Our microbiology customers grow bacteria that die in air, and two people often work side by side on one batch.
We need a bench-top anaerobic glove box with two gas-tight chambers, worked through sleeves.

1. Fifty a year, mid-priced. The maker is an acrylic fabricator with light sheet-metal work. There is no money for moulds, and plastic sheet can be bent only along straight lines.
2. With its doors shut it fits in 2,200 mm width, 750 mm depth and 700 mm height.
3. Each chamber has at least 140 litres of working space and a shelf that bears 40 N with under 2 mm of sag. Instruments 600 mm wide and 330 mm high must go in whole.
4. Each chamber has two arm openings, 280 to 350 mm between centres. Our sleeves hold about 3 litres of air each and fit an oval collar 210 x 230 mm with two O-ring grooves, 5 mm wide and 2 mm deep.
5. An unused arm opening closes gas-tight, by one hand in the sleeve, with under 4 N m. Sleeves are free of air within two minutes.
6. At least 40 Petri dishes pass in or out at once (lids to 92.5 mm, 16 mm a dish when stacked). With power on, nobody can open a straight path from the room to a chamber. Without power, cultures can still be taken out. Doors need under 70 N.
7. The chambers hold 37 °C in a 20 °C room, lose 120 ml of moisture a day each, and pass their gas through an H14 filter at least 50 times an hour.
8. Steady pressure stays above the room's by less than 0.6 kPa.
9. Gases are nitrogen and a mixture with up to 10% hydrogen, at up to 4 bar, through 6 mm tube and G1/8 ports.
10. One 230 V, 10 A lead with an IEC C14 inlet feeds everything, including a socket for 600 W in each chamber.
11. Surfaces are wiped daily with water, detergent or dilute peroxide.

# The design

## What the gas asks of the box

The pressures are small, but the areas aren't. A spring valve opens at 0.7 kPa but needs more to pass a full feed, so I size the chambers for 1.3 kPa. On a front opening of 750 x 402 mm that is 0.0013 x 750 x 402 = 392 N.

Sealing costs about as much. Extra-soft silicone sponge pushes back with 20 kPa at most when squeezed by a third. An 8 mm seal round that opening is about 2,340 mm long, so it gives 2,340 x 8 x 0.02 = 374 N. Every closure is therefore designed round its seal, and a hard stop sets the squeeze from 3 mm to 2 mm. On the port caps, the bar draws 5 mm sponge down to 3.4 mm.

Heat: a chamber's outside is about 2.4 m². At an assumed 3.3 W/m²K and 17 K difference it loses about 135 W, so I fit 200 W.

## Two chambers, one way in

| Choice | Taken | Rejected, and why |
|---|---|---|
| Dish entry | One airlock between the chambers | One each adds a 228 mm bay and a 10 mm wall: 2,238 mm, over the 2,200 mm limit |
| Instrument entry | Whole front clamps on | A hinged front must press 374 N of seal shut from one edge |
| Port closure | Cap inside the pane | On an outside cap, 0.5 kPa over about 0.033 m² lifts with 17 N; inside, it helps the seal |
| Steady pressure | Tube under water | The G1/2 spring valve chosen for peaks opens at 0.7 kPa, above the 0.6 kPa limit |
| Filter | Side stream with its own blower | 150 Pa at 14 m³/h would become about 1,200 Pa in the main 110 m³/h stream |

The width adds up as two chambers of 820 mm over their walls, a 228 mm airlock bay and two 66 mm end covers: 2,000 mm. Services lie on the roof, 520 mm above the bench, under an 80 mm hood.

Roof, front and floor of a chamber are one 12 mm acrylic sheet with two straight hot bends, so its two long front corners need no cement. The front leans back 6 degrees.

## Fronts that come off by hand

An 8 mm clear pane lies under a 5 mm aluminium frame with twenty star knobs. The knobs screw into 8 mm brass inserts in a 6 mm flange. The pane lands on the insert ends, which leaves 2 mm for the gasket however hard a knob is turned.

## Arms in, air out

A black acetal ring on the pane carries the sleeve. The cap behind the pane is held by a bar that turns 90 degrees and climbs two ledges in the ring. At the top of the bevel (2.5 mm rise in 9 mm) with friction of 0.2, the torque is about 68 N x 0.5 x 0.088 m = 3.0 N m.

Each port has its own duct, hose and valve, so one can be used alone. At its rated flow, a 40 L/min pump empties two 3 litre sleeves in 6 / 40 min = 9 s. Three cycles of emptying and refilling with nitrogen take about a minute.

## Dishes through the airlock

A 192 mm square tray takes four stacks of eleven dishes. It passes the 198 mm hatch with 3 mm a side and the 206 mm side openings with 7 mm.

Each door has a holding magnet. The outer one lets go only while both inner doors are shut, an inner one only while the outer door is shut and the airlock purged. Without power all magnets release, and hand latches keep the chambers closed.

The outer gasket gives about 80 N. At the handle that is 80 x 125.5 / 248.5 = 40 N, plus 11 N for two 1.4 N m friction hinges.

## Warm, dry, clean gas

A tangential fan draws gas through slots under the ceiling and down over a heated aluminium plate. It blows it under the loose floor, across a palladium catalyst that turns oxygen and hydrogen into water, and up through a gap along the front.

A Peltier condenser, rated 150 ml a day, drains into the relief tank. There a standpipe keeps 51 mm of water over the outlet tube's lower end: 1,000 x 9.81 x 0.051 = 0.50 kPa.

## Pieces, materials and processes

At fifty a year nearly everything comes from sheet, bar, tube or a catalogue.

| Pieces | Material | Process | What it asks |
|---|---|---|---|
| Shells, console, tray | Acrylic | Cut flat, bent hot | Straight bends; holes near bends drilled afterwards |
| Walls, doors, panes, brackets | Acrylic | Routed | Round inside corners |
| Posts, tubes, standpipes | Acrylic | Sawn, drilled | Stock sections |
| Port rings, bars, latches | Acetal | Milled | Two set-ups at most |
| Port caps | Acrylic | Milled | Two set-ups at most |
| Hood, covers, chassis | Aluminium 5052, 2 mm | Laser, brake | One bend radius, open corners |
| Clamp frames, heater plates | Aluminium 5052 | Laser | Flat |
| Catalyst trays, fan guards | Stainless 304, 1 mm | Laser; trays bent | Open corners |
| Manifold | Aluminium 6061 | Drilled, reamed, tapped | Straight galleries |
| Inserts; pivots | Brass; stainless 316 | Turned | Thread relief on the pivots |
| Gaskets | Silicone sponge | Cut from sheet | Flat rings |

Bought: fans, blowers, filters, heater mats, condensers, probes, valves, pump, supply, touch screen, friction hinges, magnets, knobs and fittings.

## Building it up

1. Cement bulkhead, walls and posts into each shell; add the front flange with its inserts, and the tank.
2. Fit blower, fan, heater, filter, lamp and shelf through the open front.
3. Build the airlock on its console, then join it between the chambers.
4. Lower on the equipped chassis, connect it, and close the bay behind the airlock.
5. Put in catalyst and floors, clamp on the fronts, then fit end covers and hood.

## Check against the brief

| Need | Verdict |
|---|---|
| 1. Volume and shop | Met: no moulds, straight bends only. Price: not costed |
| 2. Size | Met: about 2,004 x 665 x 602 mm over screw heads and port rings |
| 3. Working space | Met: about 160 litres before shelf, filter and lamp |
| 3. Shelf | To be tested: about 1.7 mm for 40 N in the middle of the 358 mm span, taken as a simple beam; the cemented back edge stiffens it, warmth and time soften it. Losing 15% of its stiffness would use up the margin, so the shelf must go from 8 to 10 mm, which gives 0.9 mm by the same sum |
| 3. Instruments | Met: 750 mm wide, 380 mm above the floor; tall ones stand in front of the shelf |
| 4. Ports | Met: 314 mm apart, collar 210 x 230 mm with both grooves |
| 5. Closing torque, tightness, sleeve time | To be tested: about 3 N m and one minute; the leak test must take in each whole chamber |
| 6. Dishes | Met: 44 |
| 6. Interlock | Missed if forced: it blocks normal use, but a pull of roughly 170 N at the handle beats the 200 N outer magnet, and less is enough if its current is reduced to keep it cool. Before release all three doors must get bolts that current drives home and springs draw back; the pull they must stand has to be worked out, and their release under the gasket's push tested |
| 6. Power failure | To be tested once the doors have their bolts: magnets release, latches turn by hand |
| 6. Door force | To be tested: about 51 N to shut the outer door, 15 N to swing an inner one. Pushed shut at its pull, an inner door would need 88 x 126.5 / 191.5 + 15 = 73 N, so its latch has to draw it in; the force at the latch is yet to be worked out |
| 7. Heat, moisture | To be tested: 200 W against about 135 W; condenser rated 150 ml a day. Missed with a steady 600 W at the socket: the walls shed only those 135 W, so the chamber needs a cooler, unless the buyer can name a lasting load small enough for the walls to shed |
| 7. Filtering | Met on rating: 14 m³/h / 0.223 m³ = 63 changes an hour |
| 8. Pressure | Upper limit met: 0.50 kPa, set by water depth. To be tested: that gas dosing always keeps it above the room's, and the peaks |
| 9. Gases | Met: G1/8 inlets for 6 mm tube, dosing valves rated 6 bar |
| 10. Power | Met: 3 A a socket (690 W); 6 + 1.7 + 0.8 = 8.5 A in all, coolers not counted |
| 11. Cleaning | Met for water and detergent. Dilute peroxide suits acrylic, but has to be tried on the acetal and nylon parts at the strength the buyer uses; alcohol crazes acrylic and must be kept away |

Trade-offs I accept:
- Without power there is no interlock.
- Taking off a front means twenty knobs at about nine turns each, and unplugging two hoses behind it.
- The tray steps down 15 mm from the airlock to the chamber floor.
- A floor panel on its four posts sags by an estimated 4 mm under 75 N.
- The outer door is held by one magnet at its top, so its bow must be leak-tested.

One risk I don't accept: a 10% hydrogen mixture can burn once air gets in, so the ignition risk still needs its own assessment before release, leaks under the hood included. Unwatched, a chamber's gas could rise to the mixture's 10%, and 4% hydrogen is the least that burns in air. So the sensor in each chamber's inner wall, where gas leaves the working space, measures hydrogen as well as temperature, humidity and pressure, and needs no oxygen for it. The controller closes that chamber's mixture valve at 3%, or when the sensor's signal is lost. From there to 4% the chamber would have to take at least 223 x 0.01 / 0.1 = 22 litres more of the mixture. Whether the sensor reads true and soon enough in the moist gas, and whether cultures and catalyst still get enough of the mixture, has to be tested. The model doesn't yet have the door bolts, the 10 mm shelves or any cooler.

design.py (build123d, millimetres) builds the pieces and their assembly, and ends with product, the parts list, where each made piece names the folder of its shop programs. Its other words: bodies: what moves as one, the first standing still; joins: how the copies of a body hold; joints: a tree, each at 0 in the pose drawn; stops: copies that meet at the end of a range; order: each copy with the way it comes from, and how far; show: about six seconds of the product at work; carries: the load of its use; yearly: how many are made in a year; spec: the ratings, loads, sizes and flows of such a product; harnesses: wires and cables with their ends, holds and runs, cut to length; fills: oil, gas, sand, potting or vacuum in a vessel, not drawn. Part 1 of 3:

FILE: design.py
"""Dual anaerobic workstation: two cemented acrylic chambers with a shared airlock, services under a hood."""
from math import cos, radians, sin, tan

from build123d import *

# Chambers. x is measured outward from the middle; on the leaning front, u runs across, v up and w out.
SIDES = -1, 1
WIDTH, DEPTH, HEIGHT = 2000, 620, 600
FOOT, ROOF, LEAN = 5, 520, 6
SHELL, WALL, NOSE = 12, 10, 24  # thicknesses; outer radius of the hot bends
ROOM, MIDDLE = 800, 524  # a chamber's inside width and centre
BAY, END = MIDDLE - ROOM / 2 - WALL, MIDDLE + ROOM / 2 + WALL
BOTTOM, CEILING, BACK = FOOT + SHELL, ROOF - SHELL, DEPTH - WALL
FEET = [(x, y) for x in (-360, 0, 360) for y in (130, 540)]
SPONGE, GAP, CAP_SPONGE, CAP_GAP = 3, 2, 5, 3.4  # gaskets and cap seals, free and squeezed
SPONGE_GRADE = "extra-soft silicone sponge, 20 kPa at most when squeezed by a third"
SEAL_W, FRONT_SEAL_W, SPACER_D = 5, 8, 8
G18, G18_PITCH, G18_L = 9.73, 0.907, 6  # G1/8 gas ports
M4, M4_FREE, M5, M8, M12, G12, G12_PITCH = 4, 4.5, 5, 8, 12, 20.96, 1.814

# Fronts
FRONT_V = 255
FRAME, WINDOW, MOUTH = (824, 472), (742, 394), (750, 402)
FRAME_T, FRAME_R, PANE, FLANGE_T = 5, 12, 8, 6
KNOB_U, KNOB_V, KNOB_PITCH = 393, 220, 108
KNOBS = ([(i * KNOB_U / 3, s * KNOB_V) for i in range(-2, 3) for s in SIDES]
         + [(s * KNOB_U, i * KNOB_PITCH) for i in range(-2, 3) for s in SIDES])
KNOB_HOLE, KNOB_STUD = 6, 20
INSERT_D, INSERT_L, INSERT_HEAD = 12, FLANGE_T + GAP, (16, 1.5)
CHANNEL_T, CHANNEL_W, CHANNEL_DEEP = 8, 5, 3  # ducts that empty and fill the sleeves

# Ports. Radii are those of the oval's lower half; heights count from each piece's own inner face.
PORTS = [(s * 157, -24) for s in SIDES]
OVAL_SIDE, OVAL_TOP = 30, 40  # centres of the flank and crown arcs
RING_R, COLLAR_R, BORE_R, LEDGE_R = 124, 105, 98, 84
RING_H, RING_FLANGE, LEDGE_H, LEDGE_SPAN = 40, 14, 6, (-26, 64)
SLEEVE_GROOVES, GROOVE_W, GROOVE_DEEP = (21, 31), 5, 2  # for the sleeve's O-rings
RING_SCREWS = [(s * x, y) for s in SIDES for x, y in ((45, -107), (116, 0), (58, 116))]
RIM_BREAK, NOTCH = 1, (14, 3, 1.5)
RING_TAP, SUCTION = 10.5, (0, -117)
CHANNEL_PORTS = [(s * 30, PORTS[0][1] + SUCTION[1]) for s in SIDES]
CAP_R, CAP_T, CAP_H, BOSS_R, RIB_R, RIB_ANGLE = 107, 7, 15, 15, 82, 40
KEY_R, KEY_Y, RIB_PLAY, RIB_LEAD = 91, 50, 0.4, 1.5  # second rib, under the crown
BAR_L, BAR_W, BAR_WAIST, BAR_PAD = 186, 40, 31, 20
LAND, RAMP = 22, 2.5  # flat under the bar and rise of its lead-in bevels
PIVOT_BORE, PIVOT_D, PIVOT_L, PIVOT_HEAD = 10, 9.92, CAP_H + 0.2, (20, 4)
PIVOT_THREAD, PIVOT_PITCH, PIVOT_END, PIVOT_RELIEF = 8, 1.25, 26.5, (6.2, 2)
PIVOT_GROOVE, PIVOT_SLOT, PIVOT_INSERT = (7.6, 6, 2), (2.5, 2), (9, 12)  # O-ring groove: root, start, width
PIN_D, PIN_L, PIN_R, PIN_IN, TRACK_W, TRACK_DEEP = 5, 20, 10, 15, 5.4, 5.5  # two quarter-turn stops
BAR_HUB = CAP_T + CAP_GAP + PANE + GAP + LEDGE_H - PIVOT_L
HUB_L, BAR_T, BAR_H = 40, 10, BAR_HUB + 20

# Airlock
CONSOLE_V, CONSOLE_BACK, CABLE_HOLE = 33, 270, (0, 225)
LOCK_FLOOR, LOCK_ROOF, LOCK_BACK = 92, 337, 360  # inside faces
PURGE, VENT, LOCK_GLANDS = (60, 125), (-60, 305), [(0, 130), (40, 130)]
HATCH, HATCH_V, OUTER_SWING, INNER_SWING = (198, 196), 185, 103.2, 92.2
DOOR, DOOR_V, DOOR_T = (216, 260), 190, 10
SIGHT, SIGHT_LAP, SIGHT_T = (125, 168), 8, 5
HINGE_V, HINGE_U, HINGE_AXIS, LEAF, RAIL_W = 59.5, 61, 6, 4, 26
HINGE_HOLES = [(x, y) for y in (12.5, -12.5) for x in (-16, 16)]  # moving leaf first
RAIL_SCREWS = [(s * 97, 47) for s in SIDES]
HANDLE_V, HANDLE_SPAN, HANDLE_D, HANDLE_H, HANDLE_R = 308, 128, 10, 36, 18
LOCK_V, LOCK_D, LOCK_L, KEEPER_T, HANDLE_TAP, HANDLE_SINK = 305, 30, 26, 6, 12, (9, 2)
SENSOR_AT, SENSOR_L, SENSOR_OUT = (HANDLE_SPAN / 2, HANDLE_V), 30, 1.3  # senses the head of a handle screw
SCREEN, SCREEN_V, SCREEN_CUT = (185, 124), 441, (152, 76)
SCREEN_STUDS = [(s * 85, SCREEN_V + t * 40) for s in SIDES for t in SIDES]
PLATE, PLATE_V, TRIM = (210, 188), 417, 3
PASS, PASS_AT = (206, 232), (200, LOCK_FLOOR + 116)  # opening to a chamber, level with the airlock's floor
INNER_DOOR, INNER_AT, INNER_HINGE = (240, 308), (206, 236), 326.5
PULL, TELL, LATCH_AT, INNER_LOCK = (135, PASS_AT[1]), (200, 355), (62, PASS_AT[1]), (120, 366)  # pull, switch magnet, latch, lock
REED, PULL_H = (TELL[0] + 8, TELL[1]), 20  # a pole over the reed's middle would not close it
LATCH, LATCH_OFFSET, LATCH_LAND, LATCH_RAMP, LATCH_PIN = (62, 32, 15), 10, 8, 5, 13
FINGER_X, FINGER_D, FINGER_DEEP = 28, 18, 7  # recess in the latch's tongue
CARRIER, CARRIER_BACK, CARRIER_LIP, CARRIER_T = 192, 75, 20, 3  # transfer tray for four stacks of eleven dishes
CARRIER_TRAVEL = 500  # until the inner door can shut behind it

# Inside a chamber
POST_D, POST_H, POST_TAP, FLOOR_H, FLOOR_T = 20, 64, 14, 54, 6
FLOOR, FLOOR_X, FLOOR_Y, STRIP_W = (380, 455), (-172, 209), 286.5, 37  # a fixed strip lies under the inner door
FLOOR_POSTS = [(x + s * 170, y) for x in FLOOR_X for s in SIDES for y in (75, 470)]
TRAY, TRAY_Y, TRAY_T, TRAY_R, TRAY_LIFT = (300, 200, 25), 300, 1, 1.5, 15  # catalyst
TRAY_FEET, SACHET, SACHET_Y = [(s * 125, t * 75) for s in SIDES for t in SIDES], (280, 80), 54
BAFFLE_Y, BAFFLE_T, BAFFLE_Z = 510, 6, 262
DUCT = BAFFLE_Y + BAFFLE_T + WALL
BAFFLE_SCREWS = [(s * 355, BAFFLE_Z + t * 158) for s in SIDES for t in SIDES]
SHELF, SHELF_Z, SHELF_X, BRACKETS = (628, 180, 8), 308, 40, (-288, 80, 288)
PARK_SLOTS, PARK_ANGLE, CHEEK, CHEEK_AT = [(120, -74), (120, -132)], 15, (116, 88), (82, -113)
SOCKET = SHELF_X, 260
SOCKET_SCREWS = [(SOCKET[0] + s * 30, SOCKET[1]) for s in SIDES]
FAN_Z, FAN_SCREW, GUARD_T, FILTER_Z, FILTER_SCREW = 51, 162, 1, 468, 242
BLOWER, BLOWER_EYE, BLOWER_SCREW = (76, 76, 30), 48, 32
HEATER, MAT, HEAT_BREAK, PLATE_EARTH = (680, 290), (540, 220), 20, (-120, 388)
HEATER_POSTS = [(s * 305, BAFFLE_Z + t * 110) for s in SIDES for t in SIDES]
# M12 x 1.5 ports: in the roof for the cables of socket, heater, fans and condenser, the oxygen probe and the cut-out
ROW_Y, GLANDS, OXYGEN_X, CUT_OUT = 562, (-80, -40, 0, 40), 80, (0, 455)
ROOF_PORTS = [(x, ROW_Y) for x in (*GLANDS, OXYGEN_X)] + [CUT_OUT]
CLIMATE_AT = 470, FILTER_Z  # in the inner wall, where gas leaves the working space
LAMP_Y, LAMP_STEM, LAMP_SCREW = 280, 10, 95
GAS_PORT, SLEEVE_PORTS = (560, 300), [(420, 34), (480, 56)]
CONDENSER_AT, CONDENSER_CUT, BREAKER_AT = (568, 350), (52, 72), (380, 460)
CONDENSER_SCREWS = [(s * 24, t * 46) for s in SIDES for t in SIDES]
RELIEF, TANK_Y, TANK_Z, TANK_L, TANK_D, TANK_W, HEAD_T = (300, 470), 125, 50, 380, 50, 60, 25
DIP_D, DIP_BORE, DIP_IN, DIP_HOLE, DIP_CLEAR = 10, 7, 10, 20, 10
TANK_WALL, FILLER, FILLER_D, WATER = 3, (0, 15), 10, 51  # water over the dip tube's end: 0.5 kPa
BASE_T, DRAIN_X, DRAIN_Y, DRAIN_Z = 20, 12.5, 5, 8
STANDPIPE, WEIR, WEIR_VENT, INTAKE_D, INTAKE_Z = (12, 20, 170), DIP_CLEAR + WATER, 9, 2, 4
DRAIN_LEVEL = TANK_Z - BASE_T + DRAIN_Z

# Sheet metal and services
SHEET, BEND_R = 2, 3
HOOD_W, HOOD_FRONT, HOOD_BACK, HOOD_LEAN = 1856, 184, 600, 20
HOOD_POSTS, HOOD_POST_H, HOOD_EARTH = [(s * 490, 350) for s in SIDES], HEIGHT - SHEET - ROOF, (-240, 480)
NAME_PLATE = 1824, 62, 2
COVER_Z, COVER_Y, COVER_DRAFT = (28, 498), (32, 605), 12
COVER_POSTS, COVER_POST_D = [(y, z) for y in (200, 560) for z in (80, 450)], 40  # they bear a lift by the covers
SLIT, SLIT_X, SLIT_Z = (9, 452), 975, 260
CHASSIS_W, CHASSIS_Y, CHASSIS_H, DECK = 840, (190, 595), 72, ROOF + SHEET
BAY_BACK, MAINS_D, LEAD_D = 580, 5.7, 4.2  # middle of the plate behind the airlock; cables
BAY_Z, BAY_HATCH = (ROOF + LOCK_FLOOR) / 2, (172, 360)
BAY_SCREWS = [(s * 100, BAY_Z + t * 150) for s in SIDES for t in SIDES]
CHASSIS_SCREWS = [(s * 100, y) for y in (CABLE_HOLE[1], BAY_BACK) for s in SIDES]
BOARD, BOARD_AT, STANDOFF = (200, 110, 1.6), (0, 335), 10
BOARD_HOLES = [(x, y) for x in (-94, 0, 94) for y in (-49, 49)]
SUPPLY_AT, PUMP_AT, RELAY_AT, BLOCK_AT, SUPPLY_L, PUMP_HEADS = (305, 255), (-230, 255), (300, 435), (320, 525), 159, 90
INLET_X, PEDAL_X, TRIP_X, TRIP_L, REAR_Z, SNAP_CUT = -170, -122, 385, 42, 556, (47.5, 27.5)  # in the chassis's rear wall
SUPPLY_EARS, PUMP_EARS, RELAY_EARS, BLOCK_EARS = ([(s * x, s * y) for s in SIDES] for x, y in ((0, 56), (58, 0), (24, 0), (0, 46)))
UNIT_STUDS = [(s * x + u, y + v) for (x, y), ears, sides in (
    (SUPPLY_AT, SUPPLY_EARS, [1]), (PUMP_AT, PUMP_EARS, [1]), (RELAY_AT, RELAY_EARS, SIDES), (BLOCK_AT, BLOCK_EARS, SIDES))
    for s in sides for u, v in ears]
EARTH_STUDS = [(-240, 570), (-110, 500)]
MOUNT_H, LOOM_Y, LINK_Y, TERMINAL_Z = 5, 337, 415, DECK + 12  # wiring
MANIFOLD, GALLERY_X, GALLERY_Z, OUTLET_Z, SEAT_D = (60, 168, 35), 13, 22, 9, 7  # y counts from its rear face
GALLERY_D, OUTLET_D, PORT_TAP, CAVITY, SEAT_DEEP, NOSE_RING, HEEL = 7.5, 5.5, 9, 17, 31, 20, BEND_R + 1
ROWS = [-28 - 24 * i for i in range(6)]
# Side and row of each valve. The first six dose gas; FLUSH fills the sleeve gallery and VACUUM empties it.
VALVES = {"N2_LEFT": (1, 0), "N2_RIGHT": (1, 1), "PURGE": (1, 2), "FLUSH": (1, 3), "MIX_LEFT": (-1, 0), "MIX_RIGHT": (-1, 1),
          "VACUUM": (-1, 3), "SLEEVE1": (-1, 4), "SLEEVE2": (-1, 5), "SLEEVE3": (1, 5), "SLEEVE4": (1, 4)}
SEATS = [(s * GALLERY_X, ROWS[row]) for s, row in VALVES.values()]
MANIFOLD_SCREWS = [(s * 24, 12) for s in SIDES]

UP, DOWN, FORE, AFT = (0, 0, 1), (0, 0, -1), (0, -1, 0), (0, 1, 0)
LOW, HIGH = (Align.CENTER, Align.CENTER, Align.MIN), (Align.CENTER, Align.CENTER, Align.MAX)
OUT = 0, -cos(radians(LEAN)), sin(radians(LEAN))
FRONT = Plane((0, 0, FOOT), (1, 0, 0), OUT)
FLIP = Rot(0, 180, 0)


def at(point, z=UP, x=None):
    return Plane(origin=point, x_dir=x, z_dir=z).location


def front(u, v, w=0):
    return FRONT.location * Pos(u, v, w)


def front_y(z, inset=0):
    return (z - FOOT) * tan(radians(LEAN)) + inset / cos(radians(LEAN))


def holes(places, d, depth=None):
    with Locations(*places):
        Hole(d / 2, depth)


def opening(place, size, r):
    with Locations(place):
        RectangleRounded(*size, r, mode=Mode.SUBTRACT)


def block(place, *size, mode=Mode.ADD):
    with Locations(place):
        Box(*size, align=LOW, mode=mode)


def boss(place, d, h, mode=Mode.ADD):
    with Locations(place):
        Cylinder(d / 2, h, align=LOW, mode=mode)


def slab(w, h, t, r=0, centre=(0, 0), drilled=()):
    """A plain plate; drilled lists (places, diameter)."""
    with BuildPart() as plate:
        with BuildSketch(), Locations(centre):
            RectangleRounded(w, h, r) if r else Rectangle(w, h)
        extrude(amount=t)
        for places, d in drilled:
            holes(places, d)
    return plate.part


def tube(d, bore, length):
    with BuildPart() as pipe:
        boss((0, 0), d, length)
        if bore:
            Hole(bore / 2)
    return pipe.part


def oval(r):
    """The ports' outline: a half circle under three arcs."""
    flank = Vector(-OVAL_SIDE, 0) + Vector(OVAL_SIDE, OVAL_TOP).normalized() * (r + OVAL_SIDE)
    with BuildSketch() as outline:
        with BuildLine():
            ThreePointArc((-r, 0), (0, -r), (r, 0))
            right = TangentArc((r, 0), flank, tangent=(0, 1))
            TangentArc(flank, (-flank.X, flank.Y), tangent=right % 1)
            TangentArc((-r, 0), (-flank.X, flank.Y), tangent=(0, 1))
        make_face()
    return outline.sketch


def section(inset=0):
    """A chamber seen from its end."""
    low, high = FOOT + inset, ROOF - inset
    with BuildSketch() as outline:
        Polygon((front_y(low, inset), low), (DEPTH, low), (DEPTH, high), (front_y(high, inset), high), align=None)
        fillet(outline.vertices().sort_by(Axis.X)[:2], NOSE - inset)
    return outline.sketch


def pan(corners, angles, depth, t=SHEET, r=BEND_R):
    """A folded pan with open corners: its flat floor, counterclockwise, and a flange on each edge."""
    points = [Vector(c) for c in corners]
    edges = [b - a for a, b in zip(points, points[1:] + points[:1])]

    def spread(k, z):  # how far flange k's inside lies beyond the floor's edge at height z
        return r * tan(radians(angles[k]) / 2) + (z - t) / tan(radians(angles[k]))

    def overhang(k, other, z):  # flange k ends 0.3 short of its neighbour
        turn = radians(edges[k].get_angle(edges[other]))
        return (spread(other, z) - spread(k, z) * cos(turn)) / sin(turn) - 0.3

    with BuildPart() as folded:
        with BuildSketch():
            Polygon(*corners, align=None)
        extrude(amount=t)
        for k, (start, edge, angle) in enumerate(zip(points, edges, angles)):
            hinge = Plane(start + (0, 0, t + r), edge).location
            with BuildSketch(Plane(hinge * Rot(90, 0, 0))), Locations((0, -t - r)):
                Rectangle(edge.length, t, align=Align.MIN)
            revolve(axis=Axis(hinge.position, -edge), revolution_arc=angle)
            root = t + r * (1 - cos(radians(angle)))
            leg = (depth - root) / sin(radians(angle))
            with BuildSketch(Plane(hinge * Rot(-angle, 0, 0) * Pos(0, 0, -t - r))):
                Polygon((-overhang(k, k - 1, root), 0), (-overhang(k, k - 1, depth), -leg),
                        (edge.length + overhang(k, k - 3, depth), -leg), (edge.length + overhang(k, k - 3, root), 0), align=None)
            extrude(amount=t)
    return folded.part


def square_pan(w, y0, y1, angles, depth, t=SHEET, r=BEND_R):
    x = w / 2 - t - r
    return pan([(-x, y0 + t + r), (x, y0 + t + r), (x, y1 - t - r), (-x, y1 - t - r)], angles, depth, t, r)


# ---- Chambers

def make_shell():
    with BuildPart() as shell:
        with BuildSketch(Plane.YZ):
            add(section())
            add(section(SHELL), mode=Mode.SUBTRACT)
        extrude(amount=ROOM / 2, both=True)
        with BuildSketch(FRONT), Locations((0, FRONT_V)):
            RectangleRounded(*MOUTH, 8)
        extrude(amount=-SHELL, mode=Mode.SUBTRACT)
        holes([(x, y, ROOF) for x, y in ROOF_PORTS], M12, SHELL)
        holes([(0, LAMP_Y, ROOF)], LAMP_STEM, SHELL)
        holes([(s * LAMP_SCREW, LAMP_Y, ROOF) for s in SIDES], M4_FREE, SHELL)
    return shell.part


def make_outer_wall():
    with BuildPart() as wall:
        with BuildSketch():
            add(section())
            opening(CONDENSER_AT, CONDENSER_CUT, 6)
        extrude(amount=WALL)
        holes([RELIEF, BREAKER_AT], G12)
        holes([(CONDENSER_AT[0] + y, CONDENSER_AT[1] + z) for y, z in CONDENSER_SCREWS], M4_FREE)
        holes([(TANK_Y, TANK_Z + TANK_L + DIP_IN + DIP_BORE)], DIP_BORE)
    return wall.part


def make_inner_wall():
    with BuildPart() as wall:
        with BuildSketch():
            add(section())
            opening(PASS_AT, PASS, 8)
        extrude(amount=WALL)
        holes([GAS_PORT, *SLEEVE_PORTS], G18)
        holes([INNER_LOCK], LOCK_D + 0.3)
        holes([CLIMATE_AT], M12)
    return wall.part


def make_wall_boss():  # takes the outer one of two elbows that stand back to back
    return tube(POST_D, G18, WALL)


def make_back_wall():
    return slab(ROOM, CEILING - BOTTOM, WALL, centre=(0, (BOTTOM + CEILING) / 2))


def make_bulkhead():
    with BuildPart() as bulkhead:
        with BuildSketch():
            with Locations((0, (BOTTOM + CEILING) / 2)):
                Rectangle(ROOM, CEILING - BOTTOM)
            opening((0, FAN_Z), (300, 36), 6)
            opening((0, BAFFLE_Z), (690, 300), 10)
            with Locations((0, FILTER_Z)), GridLocations(650, 16, 2, 4):  # return of the heating loop; fingers don't reach the heater
                SlotOverall(110, 11, mode=Mode.SUBTRACT)
        extrude(amount=WALL)
        holes(BAFFLE_SCREWS + [(s * FILTER_SCREW, FILTER_Z) for s in SIDES], M4)
        holes([(s * x, z) for s in SIDES for x, z in ((FAN_SCREW, FAN_Z), (BLOWER_SCREW, FILTER_Z))], M4_FREE)
        holes([(0, FILTER_Z)], BLOWER_EYE)  # the blower draws through the filter alone
    return bulkhead.part


def make_fan_guard():
    with BuildPart() as guard:
        with BuildSketch():
            RectangleRounded(2 * FAN_SCREW + 16, 46, 3)
            with GridLocations(50, 7.5, 6, 5):
                RectangleRounded(48, 6, 1, mode=Mode.SUBTRACT)
        extrude(amount=GUARD_T)
        holes([(s * FAN_SCREW, 0) for s in SIDES], M4_FREE)
    return guard.part


def make_baffle():
    return slab(730, 338, BAFFLE_T, 3, (0, BAFFLE_Z), [(BAFFLE_SCREWS + SOCKET_SCREWS, M4_FREE), ([SOCKET], 22)])


def make_shelf():
    return slab(*SHELF, 3)


def make_bracket():
    """Carries the shelf; the outer pair parks both caps by their rims, clear of the inner door."""
    with BuildPart() as bracket:
        with BuildSketch() as outline:
            Polygon((0, 0), (0, -195), (150, -152), (150, -40), (175, -15), (175, 0), align=None)
            with Locations(*[Location(place, PARK_ANGLE) for place in PARK_SLOTS]):
                SlotOverall(200, 14, mode=Mode.SUBTRACT)
            fillet(outline.vertices().filter_by(lambda v: v.X > 100 and v.Y < 0), 6)
        extrude(amount=WALL)
    return bracket.part


def make_cheek():  # shuts a bracket's slots on the outside and guides the caps
    return slab(*CHEEK, TRIM, 6)


def make_floor_panel():
    return slab(*FLOOR, FLOOR_T, 3, drilled=[([(0, 30 - FLOOR[1] / 2)], 25)])  # finger hole


def make_floor_strip():
    return slab(STRIP_W, FLOOR[1], FLOOR_T)


def make_floor_post():
    return tube(POST_D, 0, FLOOR_H)


def make_post(height=POST_H, d=COVER_POST_D):
    with BuildPart() as post:
        boss((0, 0), d, height)
        holes([(0, 0, height)], M4, POST_TAP)
    return post.part


def make_hood_post():
    return make_post(HOOD_POST_H, POST_D)


def make_duct_post():
    return make_post(POST_H - HEAT_BREAK, POST_D)


def make_lamp_gasket():
    return slab(2 * LAMP_SCREW + 24, 24, SPONGE, 6, drilled=[([(0, 0)], LAMP_STEM), ([(s * LAMP_SCREW, 0) for s in SIDES], SPACER_D)])


def make_heater_plate():
    return slab(*HEATER, SHEET, 5, (0, BAFFLE_Z), [(HEATER_POSTS, 5.5), ([PLATE_EARTH], M4)])


def make_catalyst_tray():
    with BuildPart() as tray:
        add(square_pan(TRAY[0], -TRAY[1] / 2, TRAY[1] / 2, [90] * 4, TRAY[2], TRAY_T, TRAY_R))
        with BuildSketch(Plane.XZ), Locations((0, 15)), GridLocations(45, 0, 6, 1):  # the gas sweeps through
            SlotOverall(36, 10)
        extrude(amount=TRAY[1], both=True, mode=Mode.SUBTRACT)
        holes(TRAY_FEET, M4)
    return tray.part


def make_tank_head():
    """Leads gas from the wall (at -y) down the dip tube; the filler hole is also the vent."""
    with BuildPart() as head:
        block((0, 0), TANK_W, TANK_W, HEAD_T)
        Hole(DIP_D / 2 + 0.05, DIP_IN)
        Hole(DIP_BORE / 2, DIP_HOLE)
        holes([at((0, -TANK_W / 2, DIP_IN + DIP_BORE), FORE)], DIP_BORE - 1, TANK_W / 2)
        holes([FILLER], FILLER_D)
    return head.part


def make_tank_base():
    """Condensate comes in under water by one port (at +y); what runs over the standpipe leaves by the other."""
    with BuildPart() as base:
        block((0, 0), TANK_W, TANK_W, BASE_T)
        for s in SIDES:
            top, side = (s * DRAIN_X, DRAIN_Y, BASE_T), at((s * DRAIN_X, TANK_W / 2, DRAIN_Z), AFT)
            holes([top], DIP_BORE, BASE_T - DRAIN_Z / 2)
            holes([side], G18, PORT_TAP)
            holes([side], DIP_BORE - 1, TANK_W / 2)
    return base.part


def standpipe_bores():
    """Mouth, diameter and depth of riser, drain, intake and vent. The vent's drill point forms the weir."""
    return [*[(at((0, s * DRAIN_Y, 0), DOWN), DIP_BORE, WEIR + 4) for s in SIDES],
            (at((0, -STANDPIPE[1] / 2, INTAKE_Z), FORE), INTAKE_D, DRAIN_Y), (at((0, 0, STANDPIPE[2])), WEIR_VENT, STANDPIPE[2] - WEIR - 2)]


def make_standpipe():
    """Sets the level: still water from under the bubbles rises in one bore and spills into the other, vented above the froth."""
    with BuildPart() as pipe:
        block((0, 0), *STANDPIPE)
        for mouth, d, depth in standpipe_bores():
            holes([mouth], d, depth)
            with Locations(mouth * Pos(0, 0, -depth)):
                Cone(0, d / 2, 0.3 * d, align=HIGH, mode=Mode.SUBTRACT)
    return pipe.part


def make_tank_tube():
    return tube(TANK_D, TANK_D - 2 * TANK_WALL, TANK_L)


def make_dip_tube():
    return tube(DIP_D, DIP_BORE, TANK_L + DIP_IN - DIP_CLEAR)


# ---- Fronts and ports

def on_ports(places):
    return [(u + x, v + y) for u, v in PORTS for x, y in places]


def border(outside, inside, t, drilled=True):
    with BuildPart() as frame:
        with BuildSketch():
            RectangleRounded(*outside, FRAME_R)
            opening((0, 0), inside, 6)
        extrude(amount=t)
        if drilled:
            holes(KNOBS, KNOB_HOLE)
    return frame.part


def round_mouth(margin):
    return [size + 2 * margin for size in MOUTH]


def make_clamp_frame():
    return border(FRAME, WINDOW, FRAME_T)


def make_front_gasket():
    return border(round_mouth(1 + FRONT_SEAL_W), round_mouth(1), SPONGE, drilled=False)


def make_front_flange():  # carries the inserts, their heads trapped against the shell
    with BuildPart() as flange:
        add(border(FRAME, MOUTH, FLANGE_T, drilled=False))
        holes(KNOBS, INSERT_D + 0.2)
        holes(KNOBS, INSERT_HEAD[0] + 0.4, INSERT_HEAD[1])
    return flange.part


def make_front_insert():  # the knob clamps the pane on its end, which sets the gasket's squeeze
    with BuildPart() as insert:
        boss((0, 0), INSERT_D, INSERT_L)
        boss((0, 0), *INSERT_HEAD)
        Hole(M5 / 2)
    return insert.part


def make_pane():
    with BuildPart() as pane:
        with BuildSketch():
            RectangleRounded(*FRAME, FRAME_R)
            with Locations(*PORTS):
                add(oval(BORE_R), mode=Mode.SUBTRACT)
        extrude(amount=PANE)
        holes(KNOBS, KNOB_HOLE)
        holes(on_ports(RING_SCREWS + [SUCTION]), M4_FREE)
    return pane.part


def make_channel_plate():
    with BuildPart() as plate:
        with BuildSketch() as outline:
            Polygon((0, -199), (372, -198), (372, -154), (264, -154), (264, -78), (102, -78), (102, -128), (0, -128), align=None)
            fillet(outline.vertices().sort_by_distance((264, -154))[0], 28)
            fillet(outline.vertices().sort_by_distance((102, -128))[0], 5)
            with Locations(PORTS[1]):
                add(oval(CAP_R + 1), mode=Mode.SUBTRACT)
            mirror(about=Plane.YZ)
        extrude(amount=CHANNEL_T)
        with BuildSketch(Plane.XY.offset(CHANNEL_T)):
            for port, ring in zip(CHANNEL_PORTS, on_ports([SUCTION])):  # each port has a channel of its own
                SlotCenterPoint(((port[0] + ring[0]) / 2, port[1]), port, CHANNEL_W)
        extrude(amount=-CHANNEL_DEEP, mode=Mode.SUBTRACT)
        holes(CHANNEL_PORTS, G18)
        holes(on_ports(RING_SCREWS[::3]), 9)
    return plate.part


def make_port_ring():
    with BuildPart() as ring:
        extrude(oval(COLLAR_R), RING_H)
        with BuildSketch(*[Plane.XY.offset(z) for z in SLEEVE_GROOVES]):
            add(oval(RING_R))
            add(oval(COLLAR_R - GROOVE_DEEP), mode=Mode.SUBTRACT)
        extrude(amount=GROOVE_W, mode=Mode.SUBTRACT)
        extrude(oval(RING_R), RING_FLANGE)
        extrude(Pos(0, 0, LEDGE_H) * oval(BORE_R), RING_H, mode=Mode.SUBTRACT)
        chamfer(ring.edges().group_by(Axis.Z)[-1], RIM_BREAK)
        with BuildSketch() as throat:  # leaves a ledge for each end of the bar
            add(oval(BORE_R))
            with Locations(*[(s * BORE_R, -s * sum(LEDGE_SPAN) / 2) for s in SIDES]):
                Rectangle(BORE_R, LEDGE_SPAN[1] - LEDGE_SPAN[0], mode=Mode.SUBTRACT)
            add(oval(LEDGE_R))
            ends = throat.edges().filter_by(GeomType.LINE)
            fillet([end.vertices().sort_by_distance((0, 0))[-1] for end in ends], 6.5)
        extrude(amount=LEDGE_H, mode=Mode.SUBTRACT)
        with BuildSketch():
            SlotCenterPoint((0, SUCTION[1] + 12), SUCTION, CHANNEL_W)
        extrude(amount=CHANNEL_DEEP, mode=Mode.SUBTRACT)
        holes(RING_SCREWS, M4, RING_TAP)
    return ring.part


def oval_gasket(outside, inside, t, pierced=()):
    with BuildPart() as gasket:
        extrude(oval(outside), t)
        extrude(oval(inside), t, mode=Mode.SUBTRACT)
        for places, d in pierced:
            holes(places, d)
    return gasket.part


def make_ring_gasket():
    return oval_gasket(RING_R - 0.5, BORE_R + 0.5, SPONGE, [(RING_SCREWS, SPACER_D), ([SUCTION], CHANNEL_W)])


def make_cap_seal():
    return oval_gasket(CAP_R - 1, CAP_R - 1 - SEAL_W, CAP_SPONGE)


def cap_ribs():
    """One lies in the foot of the pane's opening and one in its crown, so the cap goes in only upright."""
    with BuildSketch() as foot:
        Circle(BORE_R - RIB_PLAY)
        Circle(RIB_R, mode=Mode.SUBTRACT)
        Polygon((0, 0), *[(s * CAP_R * tan(radians(RIB_ANGLE)), -CAP_R) for s in SIDES], align=None, mode=Mode.INTERSECT)
    with BuildSketch() as crown:
        add(oval(BORE_R - RIB_PLAY))
        add(oval(KEY_R), mode=Mode.SUBTRACT)
        split(bisect_by=Plane.XZ.offset(-KEY_Y), keep=Keep.BOTTOM)
    return foot.face(), crown.face()


def make_port_cap():
    with BuildPart() as cap:
        extrude(oval(CAP_R), CAP_T)
        extrude(cap_ribs(), CAP_H, UP)
        chamfer(cap.edges().group_by(Axis.Z)[-1], RIB_LEAD)
        boss((0, 0), 2 * BOSS_R, CAP_H)
        with BuildSketch(Plane.XY.offset(CAP_H)):
            for start in -90, 90:
                SlotArc(Edge.make_circle(PIN_R, start_angle=start, end_angle=start + 90), TRACK_W)
        extrude(amount=-TRACK_DEEP, mode=Mode.SUBTRACT)
        with Locations(at((0, 0, 0), DOWN)):  # lead-in for the O-ring
            CounterSinkHole(PIVOT_BORE / 2, PIVOT_BORE / 2 + 1, counter_sink_angle=90)
    return cap.part


def bar_outline():
    """Waisted, with ends that follow the bore."""
    pad = BAR_L / 2 - BAR_PAD
    with BuildSketch() as outline:
        with BuildLine():
            for s in SIDES:
                Polyline((s * pad, BAR_W / 2), (s * BAR_L, BAR_W / 2), (s * BAR_L, -BAR_W / 2), (s * pad, -BAR_W / 2))
                ThreePointArc((-pad, s * BAR_W / 2), (0, s * BAR_WAIST / 2), (pad, s * BAR_W / 2))
        make_face()
        Circle(BAR_L / 2, mode=Mode.INTERSECT)
    return outline.sketch


def make_port_bar():
    pad = BAR_L / 2 - BAR_PAD
    with BuildPart() as bar:
        with BuildSketch(Plane.XZ):  # the grip arches between two pads
            with BuildLine():
                top = BAR_HUB + BAR_T
                Polyline((-pad, top), (-BAR_L / 2, top), (-BAR_L / 2, BAR_HUB), (BAR_L / 2, BAR_HUB), (BAR_L / 2, top), (pad, top))
                ThreePointArc((pad, top), (0, BAR_H), (-pad, top))
            make_face()
        extrude(amount=BAR_W / 2, both=True)
        chamfer(bar.edges().filter_by(Axis.X).group_by(Axis.Z)[0], (BAR_W - LAND) / 2, RAMP, reference=bar.faces().sort_by(Axis.Z)[0])
        extrude(bar_outline(), 2 * BAR_H, both=True, mode=Mode.INTERSECT)
        with BuildSketch(Plane.XY.offset(top)), GridLocations(BAR_L - BAR_PAD, 0, 2, 1):
            SlotOverall(*NOTCH[:2])
        extrude(amount=-NOTCH[2], mode=Mode.SUBTRACT)
        with BuildSketch():
            SlotOverall(HUB_L, LAND - 2)
        extrude(amount=BAR_HUB)
        Hole(PIVOT_INSERT[0] / 2, PIVOT_INSERT[1] + 1)
        holes([(s * PIN_R, 0) for s in SIDES], PIN_D - 0.05, PIN_IN)
    return bar.part


def make_pivot():
    with BuildPart() as pivot:
        boss((0, 0), PIVOT_THREAD, PIVOT_END)
        chamfer(pivot.edges().sort_by(Axis.Z)[-1], 1)
        boss((0, 0), PIVOT_D, PIVOT_L)
        boss((0, 0, -PIVOT_HEAD[1]), *PIVOT_HEAD)
        with BuildSketch(Plane.XZ):
            for root, start, width in PIVOT_GROOVE, (PIVOT_RELIEF[0], PIVOT_L, PIVOT_RELIEF[1]):
                with Locations((root / 2, start)):
                    Rectangle(PIVOT_D, width, align=Align.MIN)
        revolve(axis=Axis.Z, mode=Mode.SUBTRACT)
        block((0, 0, -PIVOT_HEAD[1]), 2 * PIVOT_HEAD[0], *PIVOT_SLOT, mode=Mode.SUBTRACT)
    return pivot.part


# ---- Airlock

def make_console():
    with BuildPart() as console:
        with BuildSketch(Plane.YZ):
            add(section())
            add(section(SHELL), mode=Mode.SUBTRACT)
            Rectangle(CONSOLE_BACK, HEIGHT, align=Align.MIN, mode=Mode.INTERSECT)
            with Locations(Location((0, FOOT), -LEAN)):
                Rectangle(4 * NOSE, 2 * CONSOLE_V, mode=Mode.SUBTRACT)
            Rectangle(DEPTH, BOTTOM + 1, align=Align.MIN, mode=Mode.SUBTRACT)
        extrude(amount=BAY, both=True)
        with BuildSketch(FRONT):
            for v, size in (HATCH_V, HATCH), (SCREEN_V, SCREEN_CUT):
                with Locations((0, v)):
                    RectangleRounded(*size, 8)
        extrude(amount=-SHELL, mode=Mode.SUBTRACT)
        holes([front(*p) for p in RAIL_SCREWS], M4, SHELL)
        holes([front(*p) for p in SCREEN_STUDS], M4_FREE, SHELL)
        holes([front(0, LOCK_V)], LOCK_D + 0.3, SHELL)
        holes([front(*SENSOR_AT)], M8, SHELL)
        holes([(*CABLE_HOLE, ROOF)], 40, SHELL)
        holes([(x, y, ROOF) for x, y in CHASSIS_SCREWS[:2]], M4, SHELL)
    return console.part


def airlock_plate(z):
    """Floor or roof, its underside at z and its front edge bevelled to the console."""
    with BuildPart() as plate:
        with BuildSketch(Plane.YZ):
            Polygon((front_y(z, SHELL), 0), (LOCK_BACK, 0), (LOCK_BACK, WALL), (front_y(z + WALL, SHELL), WALL), align=None)
        extrude(amount=BAY, both=True)
    return plate.part


def make_airlock_floor():
    return airlock_plate(LOCK_FLOOR - WALL)


def make_airlock_roof():
    with BuildPart() as roof:
        add(airlock_plate(LOCK_ROOF))
        holes(LOCK_GLANDS, M12)
    return roof.part


def make_airlock_back():
    return slab(2 * BAY, LOCK_ROOF - LOCK_FLOOR + 2 * WALL, WALL, 0, (0, (LOCK_FLOOR + LOCK_ROOF) / 2), [([PURGE], G18), ([VENT], G12)])


def make_bay_back():
    with BuildPart() as back:
        with BuildSketch(), Locations((0, BAY_Z)):
            Rectangle(2 * BAY, ROOF - LOCK_FLOOR)
            RectangleRounded(*BAY_HATCH, 12, mode=Mode.SUBTRACT)
        extrude(amount=WALL)
        holes(BAY_SCREWS, M4)
        holes([at((x, ROOF, WALL / 2), AFT) for x, _ in CHASSIS_SCREWS[2:]], M4, POST_TAP)
    return back.part


def make_bay_cover():  # service hatch for hoses, locks, sensors and the screen's nuts
    return slab(2 * BAY - 6, BAY_HATCH[1] + 30, TRIM, 3, (0, BAY_Z), [(BAY_SCREWS, 5)])


def hinge_holes(leaf):
    """Screws of a pair of hinges, along and across their axis: leaf 0 moves, leaf 1 is fixed."""
    return [(s * HINGE_U + x, y) for s in SIDES for x, y in HINGE_HOLES[2 * leaf:2 * leaf + 2]]


def make_outer_door():
    with BuildPart() as door:
        with BuildSketch():
            with Locations((0, DOOR_V)):
                RectangleRounded(*DOOR, 2)
            opening((0, HATCH_V), SIGHT, 4.5)  # round corners
        extrude(amount=DOOR_T)
        with BuildSketch(), Locations((0, HATCH_V)):  # rebate for the window
            RectangleRounded(*[size + 2 * SIGHT_LAP + 0.2 for size in SIGHT], 6)
        extrude(amount=SIGHT_T, mode=Mode.SUBTRACT)
        holes([(u, HINGE_V + v) for u, v in hinge_holes(0)], M4)
        with BuildSketch():  # seat of the keeper
            SlotCenterPoint((0, LOCK_V + LOCK_D), (0, LOCK_V), LOCK_D + 0.4)
        extrude(amount=KEEPER_T - GAP, mode=Mode.SUBTRACT)
        holes([(s * HANDLE_SPAN / 2, HANDLE_V) for s in SIDES], M4_FREE)
        holes([(s * HANDLE_SPAN / 2, HANDLE_V) for s in SIDES], *HANDLE_SINK)
    return door.part


def make_door_window():
    return slab(*[size + 2 * SIGHT_LAP for size in SIGHT], SIGHT_T, 6, (0, HATCH_V))


def make_handle():
    with BuildPart() as handle:
        with BuildLine(Plane.XZ):
            x = HANDLE_SPAN / 2
            FilletPolyline((-x, 0), (-x, HANDLE_H), (x, HANDLE_H), (x, 0), radius=HANDLE_R)
        with BuildSketch(), Locations((-x, 0)):
            Circle(HANDLE_D / 2)
        sweep()
        holes([(-x, 0), (x, 0)], M4, HANDLE_TAP)
    return handle.part


def make_hinge_rail(screws=RAIL_SCREWS):
    with BuildPart() as rail:
        block((0, -0.5 - RAIL_W / 2), DOOR[0], RAIL_W, GAP + DOOR_T)
        holes(hinge_holes(1), M4)
        if screws:
            holes([(u, v - HINGE_V) for u, v in screws], M4_FREE)
    return rail.part


def make_inner_rail():
    return make_hinge_rail(())


def make_inner_door():
    hinges = [(INNER_HINGE - y, PASS_AT[1] + x) for x, y in hinge_holes(0)]
    return slab(*INNER_DOOR, DOOR_T, 4, INNER_AT, [(hinges, M4), ([TELL], 6.1), ([INNER_LOCK], LOCK_D + 0.3)])


def make_door_pull():
    return tube(POST_D, 0, PULL_H)


def door_gasket(size):
    with BuildPart() as gasket:
        with BuildSketch():
            RectangleRounded(size[0] + 2 * SEAL_W + 2, size[1] + 2 * SEAL_W + 2, 9 + SEAL_W)
            opening((0, 0), (size[0] + 2, size[1] + 2), 9)
        extrude(amount=SPONGE)
    return gasket.part


def make_outer_gasket():
    return door_gasket(HATCH)


def make_inner_gasket():
    return door_gasket(PASS)


def make_latch():
    with BuildPart() as latch:
        block((LATCH_OFFSET, 0), *LATCH)
        chamfer(latch.edges().filter_by(Axis.X).group_by(Axis.Z)[0], (LATCH[1] - LATCH_LAND) / 2, LATCH_RAMP, reference=latch.faces().sort_by(Axis.Z)[0])
        add(slab(*LATCH, 8, (LATCH_OFFSET, 0)), mode=Mode.INTERSECT)
        with Locations((0, 0, LATCH[2])):
            CounterSinkHole(PIVOT_BORE / 2, PIVOT_BORE / 2 + 1, counter_sink_angle=90)
        holes([(LATCH_PIN, 0)], PIN_D - 0.05)
        holes([(FINGER_X, 0, LATCH[2])], FINGER_D, FINGER_DEEP)
    return latch.part


def make_latch_block():
    with BuildPart() as seat:
        add(slab(38, 60, GAP + DOOR_T, 3, drilled=[([(0, 0)], PIVOT_INSERT[0])]))
        with BuildSketch(Plane.XY.offset(GAP + DOOR_T)):  # the latch's pin stops at both ends
            SlotArc(Edge.make_circle(LATCH_PIN, start_angle=0, end_angle=90), TRACK_W)
        extrude(amount=-TRACK_DEEP, mode=Mode.SUBTRACT)
    return seat.part


def make_transfer_tray():
    with BuildPart() as tray:
        add(square_pan(CARRIER, -CARRIER / 2, CARRIER / 2, [90] * 4, CARRIER_BACK, CARRIER_T, CARRIER_T))
        block((0, -CARRIER_T - 0.1, CARRIER_LIP), 2 * CARRIER, CARRIER, CARRIER_BACK, mode=Mode.SUBTRACT)  # three low lips to draw it by
    return tray.part


def make_screen_plate():
    with BuildPart() as plate:
        with BuildSketch():
            with Locations((0, PLATE_V)):
                RectangleRounded(*PLATE, 3)
            opening((0, SCREEN_V), SCREEN_CUT, 8)
        extrude(amount=TRIM)
        holes(SCREEN_STUDS, M4_FREE)
    return plate.part


# ---- Hood, covers and services

def make_hood():
    """Built upside down: its y is the product's -y."""
    with BuildPart() as hood:
        add(square_pan(HOOD_W, -HOOD_BACK, -HOOD_FRONT, (90, 90, 90 - HOOD_LEAN, 90), HEIGHT - ROOF))
        with BuildSketch(Plane.XZ.offset(HOOD_BACK)):  # notches for inlets and socket breakers, and vents
            with Locations((-80, HEIGHT - ROOF)):
                RectangleRounded(260, 116, 6)
            with Locations(*[(s * TRIP_X, HEIGHT - ROOF) for s in SIDES]):
                RectangleRounded(60, 116, 6)
            with Locations(*[(s * 640, 45) for s in SIDES]), GridLocations(16, 0, 16, 1):
                SlotOverall(40, 5, rotation=90)
        extrude(amount=-SHEET, mode=Mode.SUBTRACT)
        holes([(x, -y) for x, y in HOOD_POSTS], 5.5)
        holes([(HOOD_EARTH[0], -HOOD_EARTH[1])], M4)
    return hood.part


def make_name_plate():
    return slab(*NAME_PLATE, 10)


def make_left_cover():
    """Built on its outer face: x and y are the product's y and z."""
    (low, high), (fore, aft) = COVER_Z, COVER_Y
    corners = [(front_y(low, fore), low), (aft, low), (aft, high), (front_y(high, fore), high)]
    with BuildPart() as cover:
        add(pan(corners, (90 - COVER_DRAFT, 90) * 2, WIDTH / 2 - END))
        with BuildSketch(Plane((front_y(SLIT_Z, fore), SLIT_Z, WIDTH / 2 - SLIT_X), UP, (*OUT[1:], 0))):
            SlotOverall(SLIT[1], SLIT[0], rotation=90)
        extrude(amount=BEND_R + SHEET, mode=Mode.SUBTRACT)
        with BuildSketch(), Locations((CONDENSER_AT[0] - 35, CONDENSER_AT[1])), GridLocations(12, 0, 10, 1):  # the condenser's air
            SlotOverall(70, 5, rotation=90)
        extrude(amount=SHEET, mode=Mode.SUBTRACT)
        holes(COVER_POSTS, 5.5)
        filler = TANK_Y, high + 2 * BEND_R, WIDTH / 2 - END - TANK_W / 2 - FILLER[1]
        holes([Location(filler, (-90 - COVER_DRAFT, 0, 0))], FILLER_D, 2 * BEND_R)  # over the tank's filler
        block((aft + BEND_R, DRAIN_LEVEL, WIDTH / 2 - END - 16), 4 * SHEET, 12, 16, mode=Mode.SUBTRACT)  # for the drain hose
    return cover.part


def make_right_cover():
    return make_left_cover().mirror(Plane.YZ)


def make_sight_strip():
    return slab(SLIT[0] + 14, SLIT[1] + 10, TRIM, 3)


def make_chassis():
    fore, aft = CHASSIS_Y
    with BuildPart() as chassis:
        with BuildSketch(Plane.YZ) as profile:
            Polygon((fore, 0), (aft + SHEET, 0), (aft + SHEET, CHASSIS_H), (aft, CHASSIS_H), (aft, SHEET), (fore, SHEET), align=None)
            fillet(profile.vertices().sort_by_distance((aft + SHEET, 0))[0], BEND_R + SHEET)
            fillet(profile.vertices().sort_by_distance((aft, SHEET))[0], BEND_R)
        extrude(amount=CHASSIS_W / 2, both=True)
        with BuildSketch(), Locations(*[(s * 56, aft - 90) for s in SIDES]):  # hoses go down into the bay
            RectangleRounded(48, 146, 6)
        extrude(amount=SHEET, mode=Mode.SUBTRACT)
        with BuildSketch(Plane.XZ.offset(-aft)):
            with Locations(*[(x, REAR_Z - ROOF) for x in (INLET_X, -TRIP_X, TRIP_X)]):  # IEC C14 inlet with switch and fuse; socket breakers
                RectangleRounded(*SNAP_CUT, 2)
            with Locations((PEDAL_X, REAR_Z - ROOF)):
                Circle(M8 / 2 + 0.1)
            with Locations(*[(s * GALLERY_X, SHEET + GALLERY_Z) for s in SIDES]):
                Circle(8.5)
            with Locations(*[(x, SHEET + z) for x, z in MANIFOLD_SCREWS]):
                Circle(M4_FREE / 2)
        extrude(amount=-SHEET, mode=Mode.SUBTRACT)
        holes([CABLE_HOLE], 54)
        holes(UNIT_STUDS + EARTH_STUDS, M4)
        holes([(x, BOARD_AT[1] + y) for x, y in BOARD_HOLES], 4.2)
        holes(CHASSIS_SCREWS, 5)
    return chassis.part


def manifold_ports():
    """Mouth, way out and depth of each drilling. The two plugged ones and the limiter's form the sleeve gallery, under the seats."""
    def side(s, row, z, across=False):
        return (s * MANIFOLD[0] / 2, ROWS[row], z), (s, 0, 0), MANIFOLD[0] / 2 + (GALLERY_X if across else -GALLERY_X)

    return {"nitrogen": ((GALLERY_X, 0, GALLERY_Z), AFT, -ROWS[3]), "mixture": ((-GALLERY_X, 0, GALLERY_Z), AFT, -ROWS[1]),
            **{f"plug {k}": ((s * GALLERY_X, -MANIFOLD[1], OUTLET_Z), FORE, MANIFOLD[1] + ROWS[3]) for k, s in enumerate(SIDES, 1)},
            "limiter": side(1, 3, OUTLET_Z, True), "pump": side(*VALVES["VACUUM"], GALLERY_Z),
            "gas 1": side(-1, 0, OUTLET_Z, True), "gas 2": side(1, 1, OUTLET_Z, True), "purge": side(*VALVES["PURGE"], OUTLET_Z),
            **{f"sleeve {i}": side(*VALVES[f"SLEEVE{i}"], GALLERY_Z) for i in range(1, 5)}}


def make_manifold():
    with BuildPart() as manifold:
        block((0, -MANIFOLD[1] / 2), *MANIFOLD)
        block((0, 0), MANIFOLD[0], 2 * HEEL, HEEL, mode=Mode.SUBTRACT)  # clears the chassis's bend
        for mouth, way, depth in manifold_ports().values():
            holes([at(mouth, way)], OUTLET_D if way[0] else GALLERY_D, depth)
            holes([at(mouth, way)], G18, PORT_TAP)
        holes([(x, y, MANIFOLD[2]) for x, y in SEATS], M12, CAVITY)
        with Locations(*[(x, y, MANIFOLD[2] - CAVITY) for x, y in SEATS]):  # reamed, with a lead-in for the nose's O-ring
            CounterSinkHole(SEAT_D / 2, SEAT_D / 2 + 0.5, SEAT_DEEP - CAVITY, 60)
        holes([at((x, 0, z), AFT) for x, z in MANIFOLD_SCREWS], M4, POST_TAP)
    return manifold.part

def make_control_board():
    return slab(*BOARD, drilled=[(BOARD_HOLES, 3.2)])


# ---- Standard parts and bought units

def hexagon(flats, h):
    with BuildPart() as prism:
        with BuildSketch():
            RegularPolygon(flats / 2, 6, major_radius=False)
        extrude(amount=h)
    return prism.part


def make_screw(d, length):  # ISO 7380
    with BuildPart() as screw:
        boss((0, 0), 1.9 * d, 0.55 * d)
        fillet(screw.edges().sort_by(Axis.Z)[-1], 0.45 * d)
        add(Pos(0, 0, 0.2 * d) * hexagon(0.63 * d, d), mode=Mode.SUBTRACT)
        boss((0, 0, -length), d, length)
    return screw.part


def make_hinge_screw():  # ISO 10642 M4 x 12
    with BuildPart() as screw:
        Cone(2, 4.48, 2.48, align=HIGH)
        Cylinder(2, 12, align=HIGH)
        add(hexagon(2.5, -1.8), mode=Mode.SUBTRACT)
    return screw.part


def make_nut(d=M4, flats=7, h=3.2):  # ISO 4032 M4, unless told
    with BuildPart() as nut:
        add(hexagon(flats, h))
        Hole(d / 2)
    return nut.part


def make_earth_nut():
    with BuildPart() as nut:
        add(hexagon(7, 4.6))
        boss((0, 0), 10, 1)
        Hole(M4 / 2)
    return nut.part


def make_insert(d, length):
    with BuildPart() as insert:
        Cylinder(d / 2, length, align=HIGH)
        Hole((d - 1) / 2)
    return insert.part


def make_o_ring(bore, cord):
    with BuildPart() as ring:
        Torus((bore + cord) / 2, cord / 2)
    return ring.part


def make_foot():
    with BuildPart() as foot:
        Cone(18.4, 20, FOOT, align=HIGH)
    return foot.part


def make_star_knob():  # DIN 6336, 25 across
    with BuildPart() as knob:
        with BuildSketch(Plane.XY.offset(8)) as star:
            Circle(12.5)
            with PolarLocations(14.5, 7):
                Circle(3.75, mode=Mode.SUBTRACT)
            fillet(star.vertices(), 1.5)
        extrude(amount=8)
        with Locations((0, 0, -6.5)):
            Sphere(22.4, mode=Mode.INTERSECT)
        boss((0, 0), 12, 8)
        boss((0, 0, -KNOB_STUD), 5, KNOB_STUD)
    return knob.part


def make_hinge_leaf(s):
    """Friction hinge 43 x 37, its pin along x: s = 1 is the moving leaf, -1 the fixed one."""
    with BuildPart() as leaf:
        with BuildSketch(), Locations((0, s * 12.4)):
            RectangleRounded(43, 12.2, 1.5)
        extrude(amount=LEAF)
        for x, length in ((-21.5, 11.3), (10.2, 11.3)) if s > 0 else ((-10, 20),):
            boss(at((x, 0, HINGE_AXIS), (1, 0, 0)), 11.6, length)
            block((x + length / 2, s * 4), length, 8, LEAF)
        boss(at((-21.5, 0, HINGE_AXIS), (1, 0, 0)), 5 + s * 0.02, 43.2, Mode.SUBTRACT if s > 0 else Mode.ADD)
        if s < 0:  # pin head, and the friction clamp with its screw
            boss(at((21.7, 0, HINGE_AXIS), (1, 0, 0)), 9, 2)
            block((0, -10.25, HINGE_AXIS), 20, 16.5, 9)
            block((0, -9.25), 20, 18.5, HINGE_AXIS)
            boss((0, -13, 15), 7, 2)
        with Locations(*[(x, y, LEAF) for x, y in HINGE_HOLES if y * s > 0]):
            CounterSinkHole(2.15, 4.48, counter_sink_angle=90)
    return leaf.part


def make_screen():
    with BuildPart() as screen:
        add(slab(*SCREEN, 4, 3, (0, SCREEN_V)))
        block((0, SCREEN_V, 3), 162, 98, 1, mode=Mode.SUBTRACT)
        add(slab(SCREEN_CUT[0] - 2, SCREEN_CUT[1] - 2, -32, 8, (0, SCREEN_V)))
        for u, v in SCREEN_STUDS:
            boss((u, v, -22), M4, 22)
    return screen.part


def make_socket():
    with BuildPart() as socket:
        add(slab(86, 86, 24, 4))
        boss((0, 0, -24), 20, 24)
        with BuildSketch(Plane.XY.offset(24)):  # GB 1002 two-pin and three-pin outlets
            with Locations((0, -4), *[Location((s * 7, -16), s * 30) for s in SIDES], *[(s * 6.4, 20) for s in SIDES]):
                Rectangle(2.2, 7.5)
            with Locations(*[(s * 9, 20) for s in SIDES]):
                Circle(2.7)
        extrude(amount=-18, mode=Mode.SUBTRACT)
        holes([(x - SOCKET[0], 0) for x, _ in SOCKET_SCREWS], M4, 12)
    return socket.part


def make_fan():  # seats on z = 0, draws from +y and blows toward -z
    with BuildPart() as fan:
        block((0, 0), 340, 64, 64)
        block((0, 4, 3), 300, 64, 58, mode=Mode.SUBTRACT)
        block((0, 0), 300, 36, 3, mode=Mode.SUBTRACT)
        with BuildSketch(Plane.YZ), Locations((0, 32)), PolarLocations(20, 12):
            Rectangle(8, 1, rotation=30)
        extrude(amount=150, both=True)
        boss(at((170, 0, 32), (1, 0, 0)), 44, 45)
        holes([(s * FAN_SCREW, 0) for s in SIDES], M4, 10)
    return fan.part


def make_filter():
    with BuildPart() as cassette:
        add(slab(500, 70, 4, drilled=[([(s * FILTER_SCREW, 0) for s in SIDES], M4_FREE)]))
        block((0, 0), 460, 70, 40)
        block((0, 0, 36), 444, 54, 4, mode=Mode.SUBTRACT)
        block((0, 0), 444, 54, 12, mode=Mode.SUBTRACT)  # clean side, sealed on the bulkhead
    return cassette.part


def make_blower():  # seats on z = 0, draws there and blows toward +x
    with BuildPart() as blower:
        add(slab(*BLOWER, 8))
        holes([(0, 0)], BLOWER_EYE, BLOWER[2] - 3)
        block((BLOWER[0] / 4, 18, 3), BLOWER[0] / 2, 26, BLOWER[2] - 6, mode=Mode.SUBTRACT)
        boss((0, 0, 6), 28, BLOWER[2] - 6)
        holes([(s * BLOWER_SCREW, 0) for s in SIDES], M4, 10)
    return blower.part


def make_condenser():  # x is up; its cold fins and drip pan reach through the wall (z < 0), its drain points down
    with BuildPart() as condenser:
        add(slab(110, 72, 10, 4))
        add(slab(CONDENSER_CUT[1] - 2, CONDENSER_CUT[0] - 2, -50, 6))
        block((5, 0, 10), 60, 60, 45)
        with BuildSketch(Plane.XY.offset(-50)), Locations((10, 0)), GridLocations(0, 8, 1, 5):
            Rectangle(70, 5)
        extrude(amount=38, mode=Mode.SUBTRACT)
        with BuildSketch(Plane.XY.offset(15)), Locations((5, 0)), GridLocations(9, 0, 6, 1):
            Rectangle(6, 60)
        extrude(amount=25, mode=Mode.SUBTRACT)
        holes([(5, 0, 55)], 56, 16)
        boss(at((-25, 0, 18), (-1, 0, 0)), 11, 20)
        holes([at((-45, 0, 18), (-1, 0, 0))], 6.2, 12)
        holes([(z, y) for y, z in CONDENSER_SCREWS], M4, 8)
    return condenser.part


def make_heater_mat():
    with BuildPart() as mat:
        block((0, 0), *MAT, 1.5)
        block((0, MAT[1] / 2 - 20), 60, 40, 12)  # thermostat and thermal fuse
    return mat.part


def make_lamp():
    with BuildPart() as lamp:
        add(slab(500, 36, -16, 8))
        boss((0, 0), LAMP_STEM - 0.6, GAP + SHELL + 10)
        holes([(s * LAMP_SCREW, 0) for s in SIDES], M4, 13)
    return lamp.part


def make_probe(head, stem=55):
    with BuildPart() as probe:
        add(hexagon(19, 10))
        boss((0, 0, 10), head, 24)
        boss((0, 0, -8), M12, 8)
        boss((0, 0, -stem), 9, stem)
    return probe.part


def make_gland(cable):
    with BuildPart() as gland:
        boss((0, 0), 14, 20)
        fillet(gland.edges().sort_by(Axis.Z)[-1], 3)
        add(hexagon(15, 5))
        boss((0, 0, -8), M12, 8)
        Hole(cable / 2)
    return gland.part
